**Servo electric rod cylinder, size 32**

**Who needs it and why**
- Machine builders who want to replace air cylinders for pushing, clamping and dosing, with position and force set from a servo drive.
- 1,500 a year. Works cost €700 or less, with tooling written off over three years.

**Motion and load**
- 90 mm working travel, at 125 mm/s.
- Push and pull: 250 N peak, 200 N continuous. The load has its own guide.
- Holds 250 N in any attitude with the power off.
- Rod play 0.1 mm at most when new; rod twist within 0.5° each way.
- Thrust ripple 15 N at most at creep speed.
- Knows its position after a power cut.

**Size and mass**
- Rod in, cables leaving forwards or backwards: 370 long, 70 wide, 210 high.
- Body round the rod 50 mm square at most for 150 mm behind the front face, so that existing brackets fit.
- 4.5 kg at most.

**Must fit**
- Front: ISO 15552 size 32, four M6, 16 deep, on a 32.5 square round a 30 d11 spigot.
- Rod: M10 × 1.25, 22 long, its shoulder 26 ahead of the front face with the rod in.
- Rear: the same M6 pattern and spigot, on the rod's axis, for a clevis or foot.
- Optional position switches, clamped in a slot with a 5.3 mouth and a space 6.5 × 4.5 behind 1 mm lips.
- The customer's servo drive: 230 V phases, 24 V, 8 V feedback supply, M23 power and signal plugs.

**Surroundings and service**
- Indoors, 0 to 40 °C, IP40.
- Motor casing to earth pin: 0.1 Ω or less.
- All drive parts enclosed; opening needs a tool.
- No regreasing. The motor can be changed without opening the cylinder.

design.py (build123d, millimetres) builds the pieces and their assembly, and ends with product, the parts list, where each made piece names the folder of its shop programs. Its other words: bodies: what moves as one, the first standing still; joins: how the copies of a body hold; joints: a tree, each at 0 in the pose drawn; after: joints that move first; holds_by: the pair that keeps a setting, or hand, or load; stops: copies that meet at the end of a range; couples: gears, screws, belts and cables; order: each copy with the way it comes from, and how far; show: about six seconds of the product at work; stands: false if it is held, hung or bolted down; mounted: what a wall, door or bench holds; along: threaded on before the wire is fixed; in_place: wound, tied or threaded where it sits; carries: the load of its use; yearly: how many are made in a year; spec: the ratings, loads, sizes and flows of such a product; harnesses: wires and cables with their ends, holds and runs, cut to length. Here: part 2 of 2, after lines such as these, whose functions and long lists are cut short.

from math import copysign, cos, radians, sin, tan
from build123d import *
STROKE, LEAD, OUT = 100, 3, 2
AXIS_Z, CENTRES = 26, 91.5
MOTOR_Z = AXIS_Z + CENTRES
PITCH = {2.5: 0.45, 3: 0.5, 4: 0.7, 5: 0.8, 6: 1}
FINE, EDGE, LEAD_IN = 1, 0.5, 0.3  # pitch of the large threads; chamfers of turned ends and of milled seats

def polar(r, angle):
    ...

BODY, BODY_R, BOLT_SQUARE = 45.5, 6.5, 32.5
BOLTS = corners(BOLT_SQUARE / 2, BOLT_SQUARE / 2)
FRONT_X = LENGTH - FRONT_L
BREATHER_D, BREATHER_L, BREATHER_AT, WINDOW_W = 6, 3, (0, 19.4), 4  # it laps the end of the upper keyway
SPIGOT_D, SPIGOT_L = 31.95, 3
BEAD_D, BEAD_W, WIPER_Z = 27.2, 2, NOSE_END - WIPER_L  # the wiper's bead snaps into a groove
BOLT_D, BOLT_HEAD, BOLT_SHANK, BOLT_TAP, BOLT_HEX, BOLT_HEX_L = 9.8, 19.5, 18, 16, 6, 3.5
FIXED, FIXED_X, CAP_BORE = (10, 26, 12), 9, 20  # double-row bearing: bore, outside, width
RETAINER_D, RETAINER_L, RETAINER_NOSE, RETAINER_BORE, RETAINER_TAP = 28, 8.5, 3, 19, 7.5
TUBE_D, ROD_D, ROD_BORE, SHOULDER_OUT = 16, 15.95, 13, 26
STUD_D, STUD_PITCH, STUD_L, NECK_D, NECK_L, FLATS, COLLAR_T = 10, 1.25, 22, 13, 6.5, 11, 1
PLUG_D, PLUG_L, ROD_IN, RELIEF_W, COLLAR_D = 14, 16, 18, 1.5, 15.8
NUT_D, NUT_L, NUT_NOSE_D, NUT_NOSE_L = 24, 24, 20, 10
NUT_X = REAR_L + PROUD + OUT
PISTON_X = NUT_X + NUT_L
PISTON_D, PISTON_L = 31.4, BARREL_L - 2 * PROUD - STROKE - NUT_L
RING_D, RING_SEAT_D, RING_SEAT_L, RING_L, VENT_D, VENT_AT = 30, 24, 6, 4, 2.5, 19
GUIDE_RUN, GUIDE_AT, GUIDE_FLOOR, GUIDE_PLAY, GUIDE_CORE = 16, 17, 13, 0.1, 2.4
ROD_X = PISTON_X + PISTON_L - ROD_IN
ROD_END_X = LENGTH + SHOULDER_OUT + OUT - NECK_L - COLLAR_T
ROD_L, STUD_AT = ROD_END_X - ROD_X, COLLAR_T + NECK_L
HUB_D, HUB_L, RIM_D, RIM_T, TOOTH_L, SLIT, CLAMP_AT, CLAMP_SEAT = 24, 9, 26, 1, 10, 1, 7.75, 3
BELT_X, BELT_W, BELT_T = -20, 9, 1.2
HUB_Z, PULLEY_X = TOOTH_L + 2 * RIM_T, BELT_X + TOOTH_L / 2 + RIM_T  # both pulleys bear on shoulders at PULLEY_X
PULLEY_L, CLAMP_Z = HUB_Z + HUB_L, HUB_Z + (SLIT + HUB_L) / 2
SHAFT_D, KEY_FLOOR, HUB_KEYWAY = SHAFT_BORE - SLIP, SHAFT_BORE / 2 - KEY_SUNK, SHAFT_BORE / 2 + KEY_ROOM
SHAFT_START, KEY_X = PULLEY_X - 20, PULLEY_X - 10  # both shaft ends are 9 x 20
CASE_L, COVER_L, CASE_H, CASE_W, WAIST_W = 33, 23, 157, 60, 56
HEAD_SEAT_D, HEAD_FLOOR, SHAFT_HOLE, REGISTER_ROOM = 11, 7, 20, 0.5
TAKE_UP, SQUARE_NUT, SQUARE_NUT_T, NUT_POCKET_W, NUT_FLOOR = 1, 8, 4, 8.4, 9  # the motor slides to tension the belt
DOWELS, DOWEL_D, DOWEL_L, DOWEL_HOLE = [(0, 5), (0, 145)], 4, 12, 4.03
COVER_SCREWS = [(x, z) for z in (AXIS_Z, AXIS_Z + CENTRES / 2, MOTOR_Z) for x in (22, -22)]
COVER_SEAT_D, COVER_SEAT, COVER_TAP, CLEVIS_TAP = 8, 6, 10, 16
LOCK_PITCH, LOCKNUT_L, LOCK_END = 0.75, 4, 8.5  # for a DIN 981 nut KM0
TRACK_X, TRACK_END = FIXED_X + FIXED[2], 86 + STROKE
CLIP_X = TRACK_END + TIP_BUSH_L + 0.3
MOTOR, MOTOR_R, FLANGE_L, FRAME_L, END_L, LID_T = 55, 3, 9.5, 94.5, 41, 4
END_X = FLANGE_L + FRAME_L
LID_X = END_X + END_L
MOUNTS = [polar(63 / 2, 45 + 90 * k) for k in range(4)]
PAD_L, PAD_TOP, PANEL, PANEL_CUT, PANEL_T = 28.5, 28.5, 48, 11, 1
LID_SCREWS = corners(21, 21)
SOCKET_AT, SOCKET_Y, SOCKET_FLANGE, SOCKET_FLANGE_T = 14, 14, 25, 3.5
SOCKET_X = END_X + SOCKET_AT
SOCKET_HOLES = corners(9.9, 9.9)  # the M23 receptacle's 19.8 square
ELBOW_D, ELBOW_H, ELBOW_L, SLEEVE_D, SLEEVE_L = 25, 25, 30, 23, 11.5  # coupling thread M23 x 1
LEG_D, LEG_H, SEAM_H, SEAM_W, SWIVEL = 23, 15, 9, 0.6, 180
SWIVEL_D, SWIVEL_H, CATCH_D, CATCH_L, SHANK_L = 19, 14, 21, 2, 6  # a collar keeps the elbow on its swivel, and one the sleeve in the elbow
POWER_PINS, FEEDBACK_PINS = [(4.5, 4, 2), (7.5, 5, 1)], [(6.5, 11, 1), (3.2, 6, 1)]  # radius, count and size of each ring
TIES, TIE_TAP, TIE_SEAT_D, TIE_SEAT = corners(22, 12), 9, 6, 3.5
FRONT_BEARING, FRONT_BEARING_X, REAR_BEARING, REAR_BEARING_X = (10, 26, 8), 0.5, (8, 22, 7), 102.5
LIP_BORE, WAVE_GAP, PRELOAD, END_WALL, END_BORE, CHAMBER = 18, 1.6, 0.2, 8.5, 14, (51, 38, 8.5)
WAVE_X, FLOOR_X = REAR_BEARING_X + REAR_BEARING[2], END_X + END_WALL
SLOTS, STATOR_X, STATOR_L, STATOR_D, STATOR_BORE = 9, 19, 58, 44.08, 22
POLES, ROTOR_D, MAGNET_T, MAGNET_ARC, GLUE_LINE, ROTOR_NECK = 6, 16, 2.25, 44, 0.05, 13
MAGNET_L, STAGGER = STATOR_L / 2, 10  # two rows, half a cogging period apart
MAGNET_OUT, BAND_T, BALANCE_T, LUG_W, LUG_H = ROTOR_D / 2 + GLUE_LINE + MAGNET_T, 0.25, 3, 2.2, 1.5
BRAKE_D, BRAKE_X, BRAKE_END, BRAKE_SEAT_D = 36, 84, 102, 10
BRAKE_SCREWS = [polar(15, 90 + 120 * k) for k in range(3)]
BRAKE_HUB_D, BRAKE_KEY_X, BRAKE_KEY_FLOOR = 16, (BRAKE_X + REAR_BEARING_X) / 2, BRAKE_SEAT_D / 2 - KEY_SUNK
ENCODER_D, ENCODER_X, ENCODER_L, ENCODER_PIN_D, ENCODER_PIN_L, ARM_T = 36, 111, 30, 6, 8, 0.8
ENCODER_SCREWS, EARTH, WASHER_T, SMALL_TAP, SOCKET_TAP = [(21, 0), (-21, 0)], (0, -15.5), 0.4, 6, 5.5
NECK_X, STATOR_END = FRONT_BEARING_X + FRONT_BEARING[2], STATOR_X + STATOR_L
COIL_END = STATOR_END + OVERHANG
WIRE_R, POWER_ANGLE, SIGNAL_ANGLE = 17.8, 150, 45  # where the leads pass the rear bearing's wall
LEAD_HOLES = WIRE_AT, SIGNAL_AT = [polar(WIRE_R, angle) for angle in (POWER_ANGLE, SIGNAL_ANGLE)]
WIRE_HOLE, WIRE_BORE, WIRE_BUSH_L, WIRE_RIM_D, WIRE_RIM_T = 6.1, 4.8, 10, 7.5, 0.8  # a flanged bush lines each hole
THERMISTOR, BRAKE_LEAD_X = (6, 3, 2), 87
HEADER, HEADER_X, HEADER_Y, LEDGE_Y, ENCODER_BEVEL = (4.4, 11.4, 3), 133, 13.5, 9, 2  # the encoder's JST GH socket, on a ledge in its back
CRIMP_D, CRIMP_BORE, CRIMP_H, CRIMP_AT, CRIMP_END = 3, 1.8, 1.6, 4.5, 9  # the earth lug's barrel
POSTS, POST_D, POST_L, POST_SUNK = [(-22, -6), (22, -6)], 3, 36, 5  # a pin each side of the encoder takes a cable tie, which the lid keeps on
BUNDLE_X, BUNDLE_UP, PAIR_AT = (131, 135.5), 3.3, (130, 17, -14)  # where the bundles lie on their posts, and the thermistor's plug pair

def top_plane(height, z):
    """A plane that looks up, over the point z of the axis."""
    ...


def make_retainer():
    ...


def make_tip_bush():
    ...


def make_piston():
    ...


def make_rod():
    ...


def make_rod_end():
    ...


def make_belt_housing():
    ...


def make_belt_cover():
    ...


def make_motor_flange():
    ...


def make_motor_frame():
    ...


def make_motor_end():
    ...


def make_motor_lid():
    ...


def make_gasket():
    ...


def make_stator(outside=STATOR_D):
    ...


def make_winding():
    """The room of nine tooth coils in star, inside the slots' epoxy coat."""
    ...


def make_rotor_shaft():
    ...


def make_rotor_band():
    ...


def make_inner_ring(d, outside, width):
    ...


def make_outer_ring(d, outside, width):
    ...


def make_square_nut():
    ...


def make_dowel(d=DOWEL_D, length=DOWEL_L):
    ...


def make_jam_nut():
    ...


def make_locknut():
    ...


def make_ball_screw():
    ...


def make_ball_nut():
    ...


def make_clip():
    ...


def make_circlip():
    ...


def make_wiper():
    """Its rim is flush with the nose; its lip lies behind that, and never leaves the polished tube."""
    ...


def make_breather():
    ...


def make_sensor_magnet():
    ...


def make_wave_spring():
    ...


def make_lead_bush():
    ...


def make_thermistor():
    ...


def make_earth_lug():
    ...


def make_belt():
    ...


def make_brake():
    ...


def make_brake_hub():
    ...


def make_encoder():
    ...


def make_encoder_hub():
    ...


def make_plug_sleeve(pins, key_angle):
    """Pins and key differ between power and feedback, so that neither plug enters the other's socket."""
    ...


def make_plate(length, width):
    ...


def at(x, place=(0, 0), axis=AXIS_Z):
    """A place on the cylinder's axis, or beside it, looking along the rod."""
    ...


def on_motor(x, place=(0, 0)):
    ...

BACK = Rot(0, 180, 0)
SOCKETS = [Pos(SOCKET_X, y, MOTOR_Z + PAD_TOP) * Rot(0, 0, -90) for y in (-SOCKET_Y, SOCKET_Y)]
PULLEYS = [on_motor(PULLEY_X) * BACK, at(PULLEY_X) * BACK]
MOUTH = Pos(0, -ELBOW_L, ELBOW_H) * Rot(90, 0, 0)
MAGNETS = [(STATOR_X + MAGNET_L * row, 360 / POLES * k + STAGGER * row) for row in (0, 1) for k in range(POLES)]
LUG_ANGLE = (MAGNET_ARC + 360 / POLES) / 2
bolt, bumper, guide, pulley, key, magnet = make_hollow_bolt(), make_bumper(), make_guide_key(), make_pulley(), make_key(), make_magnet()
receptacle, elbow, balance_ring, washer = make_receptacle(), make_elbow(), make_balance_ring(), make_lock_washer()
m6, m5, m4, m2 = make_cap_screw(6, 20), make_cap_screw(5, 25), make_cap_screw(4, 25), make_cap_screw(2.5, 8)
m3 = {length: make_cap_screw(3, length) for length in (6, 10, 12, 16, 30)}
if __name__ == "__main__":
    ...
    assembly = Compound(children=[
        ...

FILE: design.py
        at(FRONT_X + WIPER_Z) * make_wiper(),  # Wiper-1
        at(FRONT_X, BREATHER_AT) * make_breather(),  # Breather-1
        at(FIXED_X) * make_outer_ring(*FIXED),  # Screw bearing-1
        at(FIXED_X) * make_inner_ring(*FIXED),  # Screw bearing inner-1
        at(FIXED_X - RETAINER_L) * make_retainer(),  # Retainer-1
        at(FIXED_X - LOCKNUT_L) * make_locknut(),  # Locknut-1
        at(0) * make_ball_screw(),  # Ball screw-1
        at(TRACK_END) * make_tip_bush(),  # Tip bush-1
        at(CLIP_X) * make_clip(),  # Clip-1
        at(NUT_X) * make_ball_nut(),  # Ball nut-1
        at(PISTON_X) * make_piston(),  # Piston-1
        *[at(PISTON_X) * Rot(0, 0, a) * top_plane(GUIDE_FLOOR, GUIDE_AT).location * guide for a in (0, 180)],  # Guide key
        at(PISTON_X + PISTON_L - RING_SEAT_L) * make_sensor_magnet(),  # Sensor magnet-1
        at(ROD_X) * make_rod(),  # Rod-1
        at(ROD_END_X) * make_rod_end(),  # Rod end-1
        at(ROD_END_X + STUD_AT) * make_jam_nut(),  # Jam nut-1
        at(-CASE_L, axis=0) * make_belt_housing(),  # Belt housing-1
        at(-CASE_L, axis=0) * make_belt_cover(),  # Belt cover-1
        *[at(-HEAD_FLOOR, p) * BACK * m6 for p in BOLTS],  # Housing screw
        *[at(COVER_SEAT - COVER_L - CASE_L, p, 0) * BACK * m4 for p in COVER_SCREWS],  # Cover screw
        *[at(-CASE_L - DOWEL_L / 2, p, 0) * make_dowel() for p in DOWELS],  # Dowel
        *[place * pulley for place in PULLEYS],  # Pulley
        *[place * Pos(-CLAMP_AT, CLAMP_SEAT, CLAMP_Z) * Rot(-90, 0, 0) * m3[10] for place in PULLEYS],  # Clamp screw
        on_motor(KEY_X, (0, KEY_FLOOR)) * key,  # Shaft key-1
        at(KEY_X, (0, KEY_FLOOR)) * key,  # Shaft key-2
        on_motor(BRAKE_KEY_X, (0, BRAKE_KEY_FLOOR)) * key,  # Shaft key-3
        at(BELT_X) * make_belt(),  # Belt-1
        on_motor(0) * make_motor_flange(),  # Motor flange-1
        on_motor(FLANGE_L) * make_motor_frame(),  # Motor frame-1
        on_motor(END_X) * make_motor_end(),  # Motor end-1
        on_motor(LID_X) * make_gasket(),  # Gasket-1
        on_motor(LID_X) * make_motor_lid(),  # Motor lid-1
        on_motor(STATOR_X) * make_stator(),  # Stator-1
        on_motor(STATOR_X) * make_winding(),  # Winding-1
        on_motor(COIL_END, SIGNAL_AT) * Rot(0, 0, SIGNAL_ANGLE + 90) * make_thermistor(),  # Thermistor-1
        on_motor(0) * make_rotor_shaft(),  # Rotor shaft-1
        *[on_motor(x) * Rot(0, 0, angle) * magnet for x, angle in MAGNETS],  # Rotor magnet
        on_motor(STATOR_X) * Rot(0, 0, LUG_ANGLE) * balance_ring,  # Balance ring-1
        on_motor(STATOR_END) * Rot(0, 0, LUG_ANGLE + STAGGER) * BACK * balance_ring,  # Balance ring-2
        on_motor(STATOR_X - BALANCE_T) * make_rotor_band(),  # Rotor band-1
        on_motor(FRONT_BEARING_X) * make_outer_ring(*FRONT_BEARING),  # Front bearing-1
        on_motor(FRONT_BEARING_X) * make_inner_ring(*FRONT_BEARING),  # Front bearing inner-1
        on_motor(NECK_X) * make_circlip(),  # Circlip-1
        on_motor(REAR_BEARING_X) * make_outer_ring(*REAR_BEARING),  # Rear bearing-1
        on_motor(REAR_BEARING_X) * make_inner_ring(*REAR_BEARING),  # Rear bearing inner-1
        on_motor(WAVE_X - PRELOAD) * make_wave_spring(),  # Wave spring-1
        on_motor(BRAKE_X) * make_brake(),  # Brake-1
        on_motor(0) * make_brake_hub(),  # Brake hub-1
        *[on_motor(FLOOR_X, p) * make_lead_bush() for p in LEAD_HOLES],  # Lead bush
        *[on_motor(FLOOR_X - POST_SUNK, p) * make_dowel(POST_D, POST_L) for p in POSTS],  # Tie post
        on_motor(FLOOR_X) * make_encoder(),  # Encoder-1
        on_motor(ENCODER_X) * make_encoder_hub(),  # Encoder hub-1
        on_motor(ENCODER_X + ENCODER_L) * m3[30],  # Encoder bolt-1
        *[on_motor(FLOOR_X + ARM_T, p) * m3[6] for p in ENCODER_SCREWS],  # Encoder screw
        *[on_motor(FLOOR_X, p) * washer for p in [EARTH, *TIES]],  # Earth washer
        on_motor(FLOOR_X + WASHER_T, EARTH) * make_earth_lug(),  # Earth lug-1
        on_motor(FLOOR_X + ARM_T + WASHER_T, EARTH) * m3[6],  # Earth screw-1
        *[on_motor(FLOOR_X + WASHER_T * (p in TIES), p) * m3[16] for p in TIES + BRAKE_SCREWS],  # End screw
        *[on_motor(TIE_SEAT, p) * BACK * m3[12] for p in TIES],  # Flange screw
        *[on_motor(LID_X + LID_T, p) * m3[10] for p in LID_SCREWS],  # Lid screw
        *[on_motor(FLANGE_L, p) * m5 for p in MOUNTS],  # Motor screw
        *[on_motor(-NUT_FLOOR, p) * BACK * make_square_nut() for p in MOUNTS],  # Motor nut
        SOCKETS[0] * receptacle,  # Connector-1
        SOCKETS[0] * elbow,  # Connector elbow-1
        SOCKETS[0] * MOUTH * make_plug_sleeve(POWER_PINS, 90),  # Connector sleeve-1
        SOCKETS[1] * receptacle,  # Feedback connector-1
        SOCKETS[1] * elbow,  # Feedback elbow-1
        SOCKETS[1] * MOUTH * make_plug_sleeve(FEEDBACK_PINS, 110),  # Feedback sleeve-1
        *[place * Pos(*p, SOCKET_FLANGE_T) * m2 for place in SOCKETS for p in SOCKET_HOLES],  # Connector screw
        Pos(48.5, 0, MOTOR_Z + MOTOR / 2) * make_plate(76, 33),  # Motor plate-1
        Pos(FRONT_X - 33, 0, AXIS_Z + BODY / 2) * make_plate(64, 21),  # Cylinder plate-1
    ])


def made(name, material, finish, **more):
    return {name: {"folder": name.lower().replace(" ", "_"), "material": material, "finish": finish, **more}}


def bought(name, what, finish="steel", **more):
    return {name: {"bought": what, "finish": finish, **more}}


def thread(male, d, pitch, start, end, place=(0, 0)):
    return {"male": male, "d": d, "pitch": pitch, "from": [*place, start], "to": [*place, end]}


def copies(name, last, first=1):
    return [f"{name}-{k}" for k in range(first, last + 1)]


def put(names, way, travel, **more):
    return {"put": [names] if isinstance(names, str) else names, "from": way, "travel": travel, **more}


def spot(x, y, z):
    """A point of the wiring; z counts from the motor's axis."""
    return [x, y, MOTOR_Z + z]


def leads(unit, x, angle, r=WIRE_R, rise=0):
    """The wires that a unit comes with; they leave it side by side toward the lid, rising from the axis by an angle."""
    along, outward = polar(1, rise)
    return {"on": unit, "by": "lead", "at": spot(x, *polar(r, angle)), "out": [along, *polar(outward, angle)], "row": [0, *polar(1, angle + 90)], "pitch": 1.2}


def insert(use, pins, y, **more):
    """The crimp contacts in the back of an M23 insert, which swivels with its elbow."""
    _, elbow, sleeve = UNITS[use]
    return {"on": elbow, "drawn": sleeve, "by": f"M23 {pins}", "at": spot(SOCKET_X - ELBOW_L + SHANK_L, y, PAD_TOP + ELBOW_H), "out": AHEAD, **more}


def riser(y):
    """Up the swivel's axis, where the wires take its turn as twist, and round the elbow."""
    return [spot(SOCKET_X + 1, y, PAD_TOP - 4), spot(SOCKET_X, y, PAD_TOP + SWIVEL_H), spot(SOCKET_X - 10, y, PAD_TOP + ELBOW_H)]


def sealed(k):
    """Neutral-cure silicone in a lead bush grips the leads and keeps brake dust from the encoder."""
    return {"by": "glue", "on": f"Lead bush-{k}", "at": spot(FLOOR_X - 3, *LEAD_HOLES[k - 1]), "along": AHEAD}


def tied(k):
    """The fixed side of a swivel; the tie is closed once the receptacles are screwed down."""
    y, z = POSTS[k - 1]
    return {"tie": f"Tie post-{k}", "at": spot(BUNDLE_X[k - 1], y, z + BUNDLE_UP), "along": AHEAD, "after": "Connector screw-8"}


AHEAD, BEHIND, ABOVE, BELOW = [1, 0, 0], [-1, 0, 0], [0, 0, 1], [0, 0, -1]
PROFILE, PLATE, SILVER, BLACK = "aluminium 6063-T6", "aluminium 6061-T6", "aluminium", "black paint"
DOUBLE_ROW = "double-row angular contact bearing 3000-2RS, 10 x 26 x 12"
BRAKE, ENCODER = "spring-applied holding brake 24 V 12 W 0.9 Nm, with leads", "multi-turn absolute encoder 36 mm, 128 sin/cos, 8 V 0.5 W, JST GH 8"
RECEPTACLE = "M23 rotatable angled power receptacle 630 V, 9 crimp pins (3 + PE + 5), 25 flange with seal"
SIGNAL = "M23 rotatable angled signal receptacle 125 V, 17 crimp pins, signal coding, 25 flange with seal"
BALL_SCREW = "rolled ball screw 12 x 3 class T7, 60 HRC, ends machined, with matched greased nut (M20 x 1 nose, backlash 0.02 at most)"
FRONT_BALLS, REAR_BALLS = "sealed ball bearing 6000-2RS, 10 x 26 x 8", "sealed ball bearing 608-2RS, 8 x 22 x 7"
UNITS = {"power": ["Connector-1", "Connector elbow-1", "Connector sleeve-1"], "feedback": ["Feedback connector-1", "Feedback elbow-1", "Feedback sleeve-1"]}
ROTOR_PARTS = [*copies("Rotor magnet", len(MAGNETS)), *copies("Balance ring", 2)]
TURNS = 360 / LEAD
ENCODER_WIRES = [("+8V", 11, "red", 0.06), ("SIN+", 1, "white", 0.01), ("SIN-", 2, "brown", 0.01), ("COS+", 3, "pink", 0.01),  # net, M23 pin, colour, amps
                 ("COS-", 4, "black", 0.01), ("GND", 12, "blue", 0.06), ("DATA+", 5, "grey", 0.02), ("DATA-", 6, "green", 0.02)]
SENSE_WIRE = "AWG26 PTFE 600 V yellow"
LOCKED = [("Rod-1", "Piston-1"), ("Rod end-1", "Rod-1"), ("Ball nut-1", "Piston-1"), ("Locknut-1", "Ball screw-1"), ("Retainer-1", "Rear cap-1"),
          ("Encoder bolt-1", "Rotor shaft-1"), *[(name, "Barrel-1") for name in copies("Hollow bolt", 8)]]

product = {
    "name": "Servo electric rod cylinder, size 32, parallel motor",
    "yearly": 1500,
    "pieces": {
        **made("Barrel", PROFILE, SILVER),
        **made("Rear cap", PROFILE, SILVER, threads=[thread(False, RETAINER_D, FINE, -SPIGOT_L, RETAINER_TAP)]),
        **made("Front cap", PROFILE, SILVER),
        **made("Hollow bolt", "bolt steel 23MnB4", "zinc steel", threads=[thread(True, 6, 1, -BOLT_SHANK, -1), thread(False, 6, 1, BOLT_HEAD - BOLT_TAP, BOLT_HEAD)]),
        **made("Retainer", "free-cutting steel 11SMnPb30", "blackened steel", threads=[thread(True, RETAINER_D, FINE, 0, RETAINER_L - RETAINER_NOSE)]),
        **made("Bumper", "rubber PU", "#c89030 plastic"),
        **made("Tip bush", "acetal (POM)", "white plastic"),
        **made("Piston", PLATE, SILVER, threads=[thread(False, NUT_NOSE_D, FINE, 0, NUT_NOSE_L + 2), thread(False, TUBE_D, FINE, PISTON_L - ROD_IN + RELIEF_W, PISTON_L)]),
        **made("Guide key", "acetal (POM)", "white plastic"),
        **made("Rod", "stainless steel 304", "stainless steel", threads=[thread(True, TUBE_D, FINE, 0, ROD_IN + 2), thread(False, PLUG_D, FINE, ROD_L - PLUG_L - 2, ROD_L)]),
        **made("Rod end", "stainless steel 303", "stainless steel", threads=[thread(True, PLUG_D, FINE, -PLUG_L, -RELIEF_W), thread(True, STUD_D, STUD_PITCH, STUD_AT + RELIEF_W, STUD_AT + STUD_L)]),
        **made("Belt housing", PLATE, SILVER),
        **made("Belt cover", PLATE, SILVER),
        **made("Motor flange", PROFILE, BLACK),
        **made("Motor frame", PROFILE, BLACK),
        **made("Motor end", PROFILE, BLACK),
        **made("Motor lid", PROFILE, BLACK),
        **made("Gasket", "rubber NBR", "black rubber"),
        **made("Stator", "electrical steel M270-35A", "steel"),
        **made("Winding", "copper winding", "copper"),
        **made("Rotor shaft", "steel C45", "steel"),
        **made("Balance ring", "brass C360", "brass"),
        **made("Rotor band", "insulation winding", "#c8b060 plastic"),
        **bought("Ball screw", BALL_SCREW, material="steel", threads=[thread(True, FIXED[0], LOCK_PITCH, PULLEY_X, LOCK_END)]),
        **bought("Ball nut", BALL_SCREW, material="steel", threads=[thread(True, NUT_NOSE_D, FINE, NUT_L, NUT_L + NUT_NOSE_L)]),
        **bought("Screw bearing", DOUBLE_ROW), **bought("Screw bearing inner", DOUBLE_ROW),
        **bought("Front bearing", FRONT_BALLS), **bought("Front bearing inner", FRONT_BALLS),
        **bought("Rear bearing", REAR_BALLS), **bought("Rear bearing inner", REAR_BALLS),
        **bought("Wave spring", "wave spring 16 x 21.7 for a 608 bearing, 60 N at 1.6 high", material="spring steel", flexible=True),
        **bought("Circlip", "internal circlip DIN 472 26 x 1.2", "blackened steel", material="spring steel", flexible=True),
        **bought("Locknut", "bearing nut DIN 981 KM0, M10 x 0.75", material="steel", threads=[thread(False, FIXED[0], LOCK_PITCH, 0, LOCKNUT_L)]),
        **bought("Clip", "DIN6799 5"),
        **bought("Rod bush", "flanged polymer plain bearing 16 x 18 x 17", "dark grey plastic", material="PA6"),  # a filled bearing grade
        **bought("Wiper", "polyurethane rod wiper seal 16 x 26 x 6 with snap-in bead", "black rubber", material="rubber PU"),
        **bought("Breather", "sintered bronze breather filter 6 x 3", "brass", material="sintered bronze"),
        **bought("Sensor magnet", "plastic-bonded ferrite ring magnet 30 x 24 x 4", "dark grey plastic", grams=4),
        **bought("Jam nut", "ISO4035 M10x1.25", "zinc steel"),
        **bought("Pulley", "timing pulley HTD 24-3M-09, two flanges, clamping hub, bore 9 H7 with keyway", SILVER, material=PLATE,
                 threads=[{"male": False, "d": 3, "pitch": PITCH[3], "from": [-CLAMP_AT, -SLIT / 2, CLAMP_Z], "to": [-CLAMP_AT, -9, CLAMP_Z]}]),
        **bought("Belt", "toothed belt HTD 255-3M-9", "black rubber", material="rubber CR"),  # with glass cords
        **bought("Shaft key", "parallel key DIN 6885 A 3 x 3 x 16", material="steel"),
        **bought("Rotor magnet", "NdFeB N42SH arc magnet 20.6 x 16.1 x 29, 44 degrees", "nickel", grams=3.5),
        **bought("Brake", BRAKE, grams=110, threads=[thread(False, 3, PITCH[3], 10, 18, p) for p in BRAKE_SCREWS]), **bought("Brake hub", BRAKE, grams=6),
        **bought("Encoder", ENCODER, "aluminium", grams=60), **bought("Encoder hub", ENCODER, grams=10),
        **bought("Connector", RECEPTACLE, BLACK, grams=20), **bought("Connector elbow", RECEPTACLE, BLACK, grams=50),
        **bought("Connector sleeve", RECEPTACLE, "nickel", grams=15),
        **bought("Feedback connector", SIGNAL, BLACK, grams=20), **bought("Feedback elbow", SIGNAL, BLACK, grams=50),
        **bought("Feedback sleeve", SIGNAL, "nickel", grams=15),
        **bought("Lead bush", "flanged nylon insulating bush 6 x 4.8 x 10", "white plastic", material="PA6"),
        **bought("Thermistor", "PTC winding thermistor 130 C, double insulated, with leads", "white plastic", grams=0.1),
        **bought("Earth lug", "crimp ring terminal M3", "tin", material="copper"),
        **bought("Earth washer", "serrated lock washer DIN 6798 A 3.2", "zinc steel", material="spring steel"),
        **bought("Motor plate", "self-adhesive rating plate 76 x 33, blank", "aluminium", grams=1),
        **bought("Cylinder plate", "self-adhesive rating plate 64 x 21, printed: Hanging load can fall. Where people can get beneath it, fit a catch on its guide.", "aluminium", grams=1),
        **bought("Motor nut", "square nut DIN 557 M5", "zinc steel", material="steel", threads=[thread(False, 5, PITCH[5], 0, SQUARE_NUT_T)]),
        **bought("Dowel", "ISO2338 4x12"), **bought("Tie post", "ISO2338 3x36"),
        **bought("Housing screw", "ISO4762 M6x20"), **bought("Motor screw", "ISO4762 M5x25"), **bought("Cover screw", "ISO4762 M4x25"),
        **bought("Clamp screw", "ISO4762 M3x10"), **bought("Flange screw", "ISO4762 M3x12"), **bought("End screw", "ISO4762 M3x16"),
        **bought("Encoder bolt", "ISO4762 M3x30"), **bought("Encoder screw", "ISO4762 M3x6"), **bought("Earth screw", "ISO4762 M3x6"),
        **bought("Lid screw", "ISO4762 M3x10", "blackened steel"), **bought("Connector screw", "ISO4762 M2.5x8", "blackened steel"),
    },
    "bodies": {
        "frame": ["Barrel-1"],
        "rotor": ["Rotor shaft-1", *ROTOR_PARTS, "Rotor band-1", "Front bearing inner-1", "Rear bearing inner-1", "Brake hub-1",
                  "Encoder hub-1", "Encoder bolt-1", "Shaft key-1", "Shaft key-3", "Pulley-1", "Clamp screw-1"],
        "screw": ["Ball screw-1", "Screw bearing inner-1", "Locknut-1", "Clip-1", "Shaft key-2", "Pulley-2", "Clamp screw-2"],
        "tip bush": ["Tip bush-1"],  # free to turn between shoulder and clip
        "rod": ["Ball nut-1", "Piston-1", *copies("Guide key", 2), "Sensor magnet-1", "Rod-1", "Rod end-1", "Jam nut-1"],
        **{f"{use} elbow": unit[1:] for use, unit in UNITS.items()},
    },
    "joins": [
        ["Bumper-1", "Rear cap-1", "press"], ["Bumper-2", "Front cap-1", "press"],  # squeezed in behind a lip
        ["Rod bush-1", "Front cap-1", "press"], ["Wiper-1", "Front cap-1", "snap"], ["Breather-1", "Front cap-1", "press"],
        ["Guide key-1", "Piston-1", "press"], ["Guide key-2", "Piston-1", "press"],
        ["Dowel-1", "Belt housing-1", "press"], ["Dowel-2", "Belt housing-1", "press"],
        ["Pulley-1", "Rotor shaft-1", "clamp"], ["Pulley-2", "Ball screw-1", "clamp"],
        ["Screw bearing inner-1", "Ball screw-1", "press"], ["Sensor magnet-1", "Piston-1", "glue"],
        ["Shaft key-1", "Rotor shaft-1", "press"], ["Shaft key-2", "Ball screw-1", "press"], ["Shaft key-3", "Rotor shaft-1", "press"],
        ["Stator-1", "Motor frame-1", "press"],  # the frame is shrunk on at 150 C
        ["Winding-1", "Stator-1", "glue"], ["Thermistor-1", "Winding-1", "glue"],  # laced and varnished
        ["Lead bush-1", "Motor end-1", "glue"], ["Lead bush-2", "Motor end-1", "glue"],
        ["Tie post-1", "Motor end-1", "press"], ["Tie post-2", "Motor end-1", "press"],
        ["Front bearing inner-1", "Rotor shaft-1", "press"], ["Rear bearing inner-1", "Rotor shaft-1", "press"],
        *[[name, holder, "glue"] for name in ROTOR_PARTS for holder in ("Rotor shaft-1", "Rotor band-1")],
        ["Motor flange-1", "Motor frame-1", "glue"], ["Motor end-1", "Motor frame-1", "glue"],  # sealant on the spigots; the faces meet bare, for the earth
        *[[*pair, "glue"] for pair in LOCKED],  # thread lock
        ["Motor plate-1", "Motor frame-1", "glue"], ["Cylinder plate-1", "Barrel-1", "glue"],
    ],
    "joints": [
        {"name": "motor", "type": "hinge", "on": "frame", "moves": "rotor", "at": [0, 0, MOTOR_Z], "axis": BEHIND,
         "range": [-OUT * TURNS, (STROKE - OUT) * TURNS], "holds_by": ["Brake-1", "Brake hub-1"]},
        {"name": "spindle", "type": "hinge", "on": "frame", "moves": "screw", "at": [FIXED_X, 0, AXIS_Z], "axis": BEHIND},
        {"name": "tip", "type": "hinge", "on": "screw", "moves": "tip bush", "at": [TRACK_END, 0, AXIS_Z], "axis": AHEAD},
        {"name": "stroke", "type": "slide", "on": "frame", "moves": "rod", "at": [PISTON_X, 0, AXIS_Z], "axis": AHEAD, "range": [-OUT, STROKE - OUT]},
        *[{"name": f"{use} swivel", "type": "hinge", "on": "frame", "moves": f"{use} elbow", "at": spot(SOCKET_X, y, PAD_TOP + SEAM_H), "axis": axis,
           "range": [0, SWIVEL], "holds_by": UNITS[use][:2]}
          for use, y, axis in (("power", -SOCKET_Y, ABOVE), ("feedback", SOCKET_Y, BELOW))],
    ],
    "stops": [{"joint": "stroke", "at": -OUT, "between": ["Ball nut-1", "Bumper-1"]},
              {"joint": "stroke", "at": STROKE - OUT, "between": ["Piston-1", "Bumper-2"]}],
    "couples": [{"follows": "spindle", "drive": "motor", "between": ["Pulley-2", "Pulley-1"], "belt": "Belt-1"},
                {"follows": "stroke", "drive": "spindle", "ratio": LEAD / 360, "between": ["Ball nut-1", "Ball screw-1"]}],
    "harnesses": [  # all inside the motor; the two cables to the servo drive belong to the machine
        {"name": "Power", "after": "Earth screw-1",
         "ends": {"winding": leads("Winding-1", COIL_END, POWER_ANGLE),
                  "brake": leads("Brake-1", BRAKE_LEAD_X, POWER_ANGLE, WIRE_R - WIRE_BORE / 2, 30),
                  "earth": {"on": "Earth screw-1", "drawn": "Earth lug-1", "by": "ring M3", "out": [0, -1, 0], "fitted_in_place": True,  # added once the leads are threaded
                            "at": spot(FLOOR_X + WASHER_T + CRIMP_H, EARTH[0] - CRIMP_END, EARTH[1])},
                  "power": insert("power", 9, -SOCKET_Y, fitted_in_place=True)},
         "holds": {"channel": {"at": spot(BRAKE_LEAD_X + 7, *WIRE_AT), "along": AHEAD}, "bush": sealed(1), "tie": tied(1)},
         "runs": [{"via": ["winding", 13, "channel", 16, "bush"], "cover": "white sleeve"}, ["brake", 8, "channel"],
                  {"via": ["bush", 28, spot(120, -20, 5.5), "tie"], "cover": "sleeve"},
                  ["earth", 29, spot(117, -16, -14), spot(122, -19, -8), "tie"],
                  ["tie", 100, spot(140, -21.5, 6), spot(133, -17, 14.5), spot(125, -15, 16), *riser(-SOCKET_Y), "power"]],  # the loop lets the receptacle lift off
         "wires": [*[[net, f"winding.{k}", f"power.{pin}", "AWG22 PTFE 600 V " + colour, 0.5]
                     for k, (net, pin, colour) in enumerate(zip("UVW", "ABC", ("brown", "black", "blue")), 1)],
                   ["PE", "earth.1", "power.D", "AWG18 PTFE 600 V green-yellow"],
                   ["BRAKE+", "brake.1", "power.F", "AWG24 PTFE 600 V red", 0.5], ["BRAKE-", "brake.2", "power.G", "AWG24 PTFE 600 V white", 0.5]]},
        {"name": "Thermistor", "after": "Earth screw-1",
         "ends": {"ptc": leads("Thermistor-1", COIL_END + THERMISTOR[2], SIGNAL_ANGLE),
                  "plug": {"by": "PicoBlade 2", "at": spot(*PAIR_AT), "out": BEHIND, "row": [0, 1, 0], "mates": "Feedback.sensor", "fitted_in_place": True}},
         "holds": {"bush": sealed(2)},
         "runs": [{"via": ["ptc", 27, "bush"], "cover": "white sleeve"},
                  ["bush", 45, spot(116.5, 17, 8.5), spot(118.5, 20, 2), spot(118.5, 19, -6), spot(121, 17.5, -13), "plug"]],
         "wires": [["TS+", "ptc.1", "plug.1", SENSE_WIRE, 0.002], ["TS-", "ptc.2", "plug.2", SENSE_WIRE, 0.002]]},
        {"name": "Feedback", "after": "Feedback connector-1",  # made up on its receptacle, plus and minus twisted in pairs
         "ends": {"feedback": insert("feedback", 17, SOCKET_Y),
                  "encoder": {"on": "Encoder-1", "by": "JST GH 8", "at": spot(HEADER_X, HEADER_Y, 0), "out": AHEAD, "row": ABOVE},
                  "sensor": {"by": "PicoBlade 2", "at": spot(*PAIR_AT), "out": AHEAD, "row": [0, 1, 0], "mates": "Thermistor.plug"}},
         "holds": {"tie": tied(2)},
         "runs": [{"via": ["tie", 86, spot(127, 21.5, 2), spot(122, 17, 13), *riser(SOCKET_Y), "feedback"], "cover": "twisted"},
                  ["tie", 19, spot(142.5, 18, -1), "encoder"], ["tie", 24, spot(141.5, 18.5, -7), "sensor"]],
         "wires": [*[[net, f"encoder.{k}", f"feedback.{pin}", "AWG28 PTFE " + colour, amps] for k, (net, pin, colour, amps) in enumerate(ENCODER_WIRES, 1)],
                   ["TS+", "sensor.1", "feedback.13", SENSE_WIRE, 0.002], ["TS-", "sensor.2", "feedback.14", SENSE_WIRE, 0.002]]},
    ],
    "order": [
        {"put": ["Ball screw-1", "Ball nut-1"]},
        {"group": "tail", "steps": [{"put": ["Rear cap-1"]}, put("Bumper-1", AHEAD, 10), put(["Screw bearing-1", "Screw bearing inner-1"], BEHIND, 30)]},
        put("@tail", BEHIND, 70), put("Locknut-1", BEHIND, 50), put("Retainer-1", BEHIND, 50),
        put("Piston-1", AHEAD, 145), put("Sensor magnet-1", AHEAD, 115),
        put("Tip bush-1", AHEAD, 15), put("Clip-1", [0, -1, 0], 12),
        put("Guide key-1", ABOVE, 10), put("Guide key-2", BELOW, 10),
        put("Rod-1", AHEAD, 125), put("Rod end-1", AHEAD, 20),
        put("Barrel-1", AHEAD, 250), put(copies("Hollow bolt", 4), BEHIND, 45),  # screw, tip bush and keyways are greased for life before this
        {"group": "nose", "steps": [{"put": ["Front cap-1"]}, put("Rod bush-1", AHEAD, 25), put("Wiper-1", AHEAD, 10),
                                    put("Bumper-2", BEHIND, 10), put("Breather-1", BEHIND, 10)]},
        put("@nose", AHEAD, 85), put(copies("Hollow bolt", 8, 5), AHEAD, 45), put("Shaft key-2", ABOVE, 5),
        put("Belt housing-1", BEHIND, 40), put(copies("Housing screw", 4), BEHIND, 50), put(copies("Dowel", 2), BEHIND, 10),

        {"group": "motor", "steps": [
            {"put": ["Stator-1"]}, {"put": ["Winding-1"], "in_place": "wound"}, put("Thermistor-1", AHEAD, 5), put("Motor frame-1", BEHIND, 95),
            {"group": "flange", "steps": [{"put": ["Motor flange-1"]}, put(["Front bearing-1", "Front bearing inner-1"], AHEAD, 15), put("Circlip-1", AHEAD, 10)]},
            put("@flange", BEHIND, 10), put(copies("Flange screw", 4), BEHIND, 20),
            {"group": "rotor", "steps": [
                {"put": ["Rotor shaft-1"]}, put("Balance ring-1", BEHIND, 60), put("Balance ring-2", AHEAD, 50),
                *[put(f"Rotor magnet-{k}", [0, *polar(1, angle + MAGNET_ARC / 2)], 10) for k, (_, angle) in enumerate(MAGNETS, 1)],
                {"put": ["Rotor band-1"], "in_place": "wound"}, put("Shaft key-3", ABOVE, 5)]},
            put("@rotor", AHEAD, 145),
            {"group": "end", "steps": [
                {"put": ["Motor end-1"]}, put(copies("Lead bush", 2), AHEAD, 50), put("Wave spring-1", BEHIND, 15),
                put(["Rear bearing-1", "Rear bearing inner-1"], BEHIND, 15), put(["Brake-1", "Brake hub-1"], BEHIND, 10), put(copies("End screw", 7, 5), AHEAD, 55),
                put(copies("Tie post", 2), AHEAD, 45)]},
            put("@end", AHEAD, 40),  # pressed home by the inner ring, through the shaft hole, while the bare-ended leads are drawn through their bushes
            put(copies("Earth washer", 5), AHEAD, 40), put("Earth lug-1", AHEAD, 40), put([*copies("End screw", 4), "Earth screw-1"], AHEAD, 55),
            put(["Encoder-1", "Encoder hub-1"], AHEAD, 40), put([*copies("Encoder screw", 2), "Encoder bolt-1"], AHEAD, 45),
            *[put(unit, ABOVE, 15) for unit in UNITS.values()],  # the power contacts are clipped in first; the feedback plugs go down through the pad
            *[{"put": [f"Connector screw-{k}" for k in screws], "path": [[0, 0, 8.5], [way, 0, 0]]} for screws, way in (((1, 2, 5, 6), 20), ((3, 4, 7, 8), -50))],
            put("Gasket-1", AHEAD, 5), put("Motor lid-1", AHEAD, 5), put(copies("Lid screw", 4), AHEAD, 15), put("Shaft key-1", ABOVE, 5)]},
        put("@motor", AHEAD, 40), put(copies("Motor nut", 4), BEHIND, 30),
        *[{"put": [f"Motor screw-{k}"], "path": [[27, 0, 0], [0, y, 0]]} for k, (y, _) in enumerate(MOUNTS, 1)],
        {"group": "drive", "steps": [{"put": copies("Pulley", 2)}, put(copies("Clamp screw", 2), ABOVE, 20), {"put": ["Belt-1"], "in_place": "wound"}]},
        put("@drive", BEHIND, 30),  # with the motor slid down; it is then wedged up off the barrel to 40 N a strand, and its screws are tightened
        put("Belt cover-1", BEHIND, 10), put(copies("Cover screw", 6), BEHIND, 35),
        put("Jam nut-1", AHEAD, 25), put(["Motor plate-1", "Cylinder plate-1"], ABOVE, 5),
    ],
    "show": [{"move": {"motor": (STROKE - 2 * OUT) * TURNS}, "seconds": 3}, {"move": {"motor": 0}, "seconds": 3}],
    "stands": False,
    "mounted": ["Front cap-1"],
    "carries": [{"on": ["Rod end-1"], "newtons": 300, "way": BEHIND}],
    "spec": {
        "size": [332, CASE_W, 184], "grams": 3850,
        "volts": 230, "watts": 160,  # the motor's rating; the servo drive limits it to 3,000 rpm (150 mm/s) and holds the fuses
        "ip": 40,  # the whole unit
        "mates": [["Front cap-1", "ISO cylinder front 32"], ["Rod end-1", "rod thread M10x1.25"], ["Belt cover-1", "ISO cylinder 32"]],
        "work": [{"drive": "motor", "by": "motor", "out": "stroke", "travel": STROKE, "newtons": 300, "rated": 250}],  # continuous torque
        "loads": [{"on": "Rod end-1", "newtons": 300, "way": AHEAD}],
    },
}
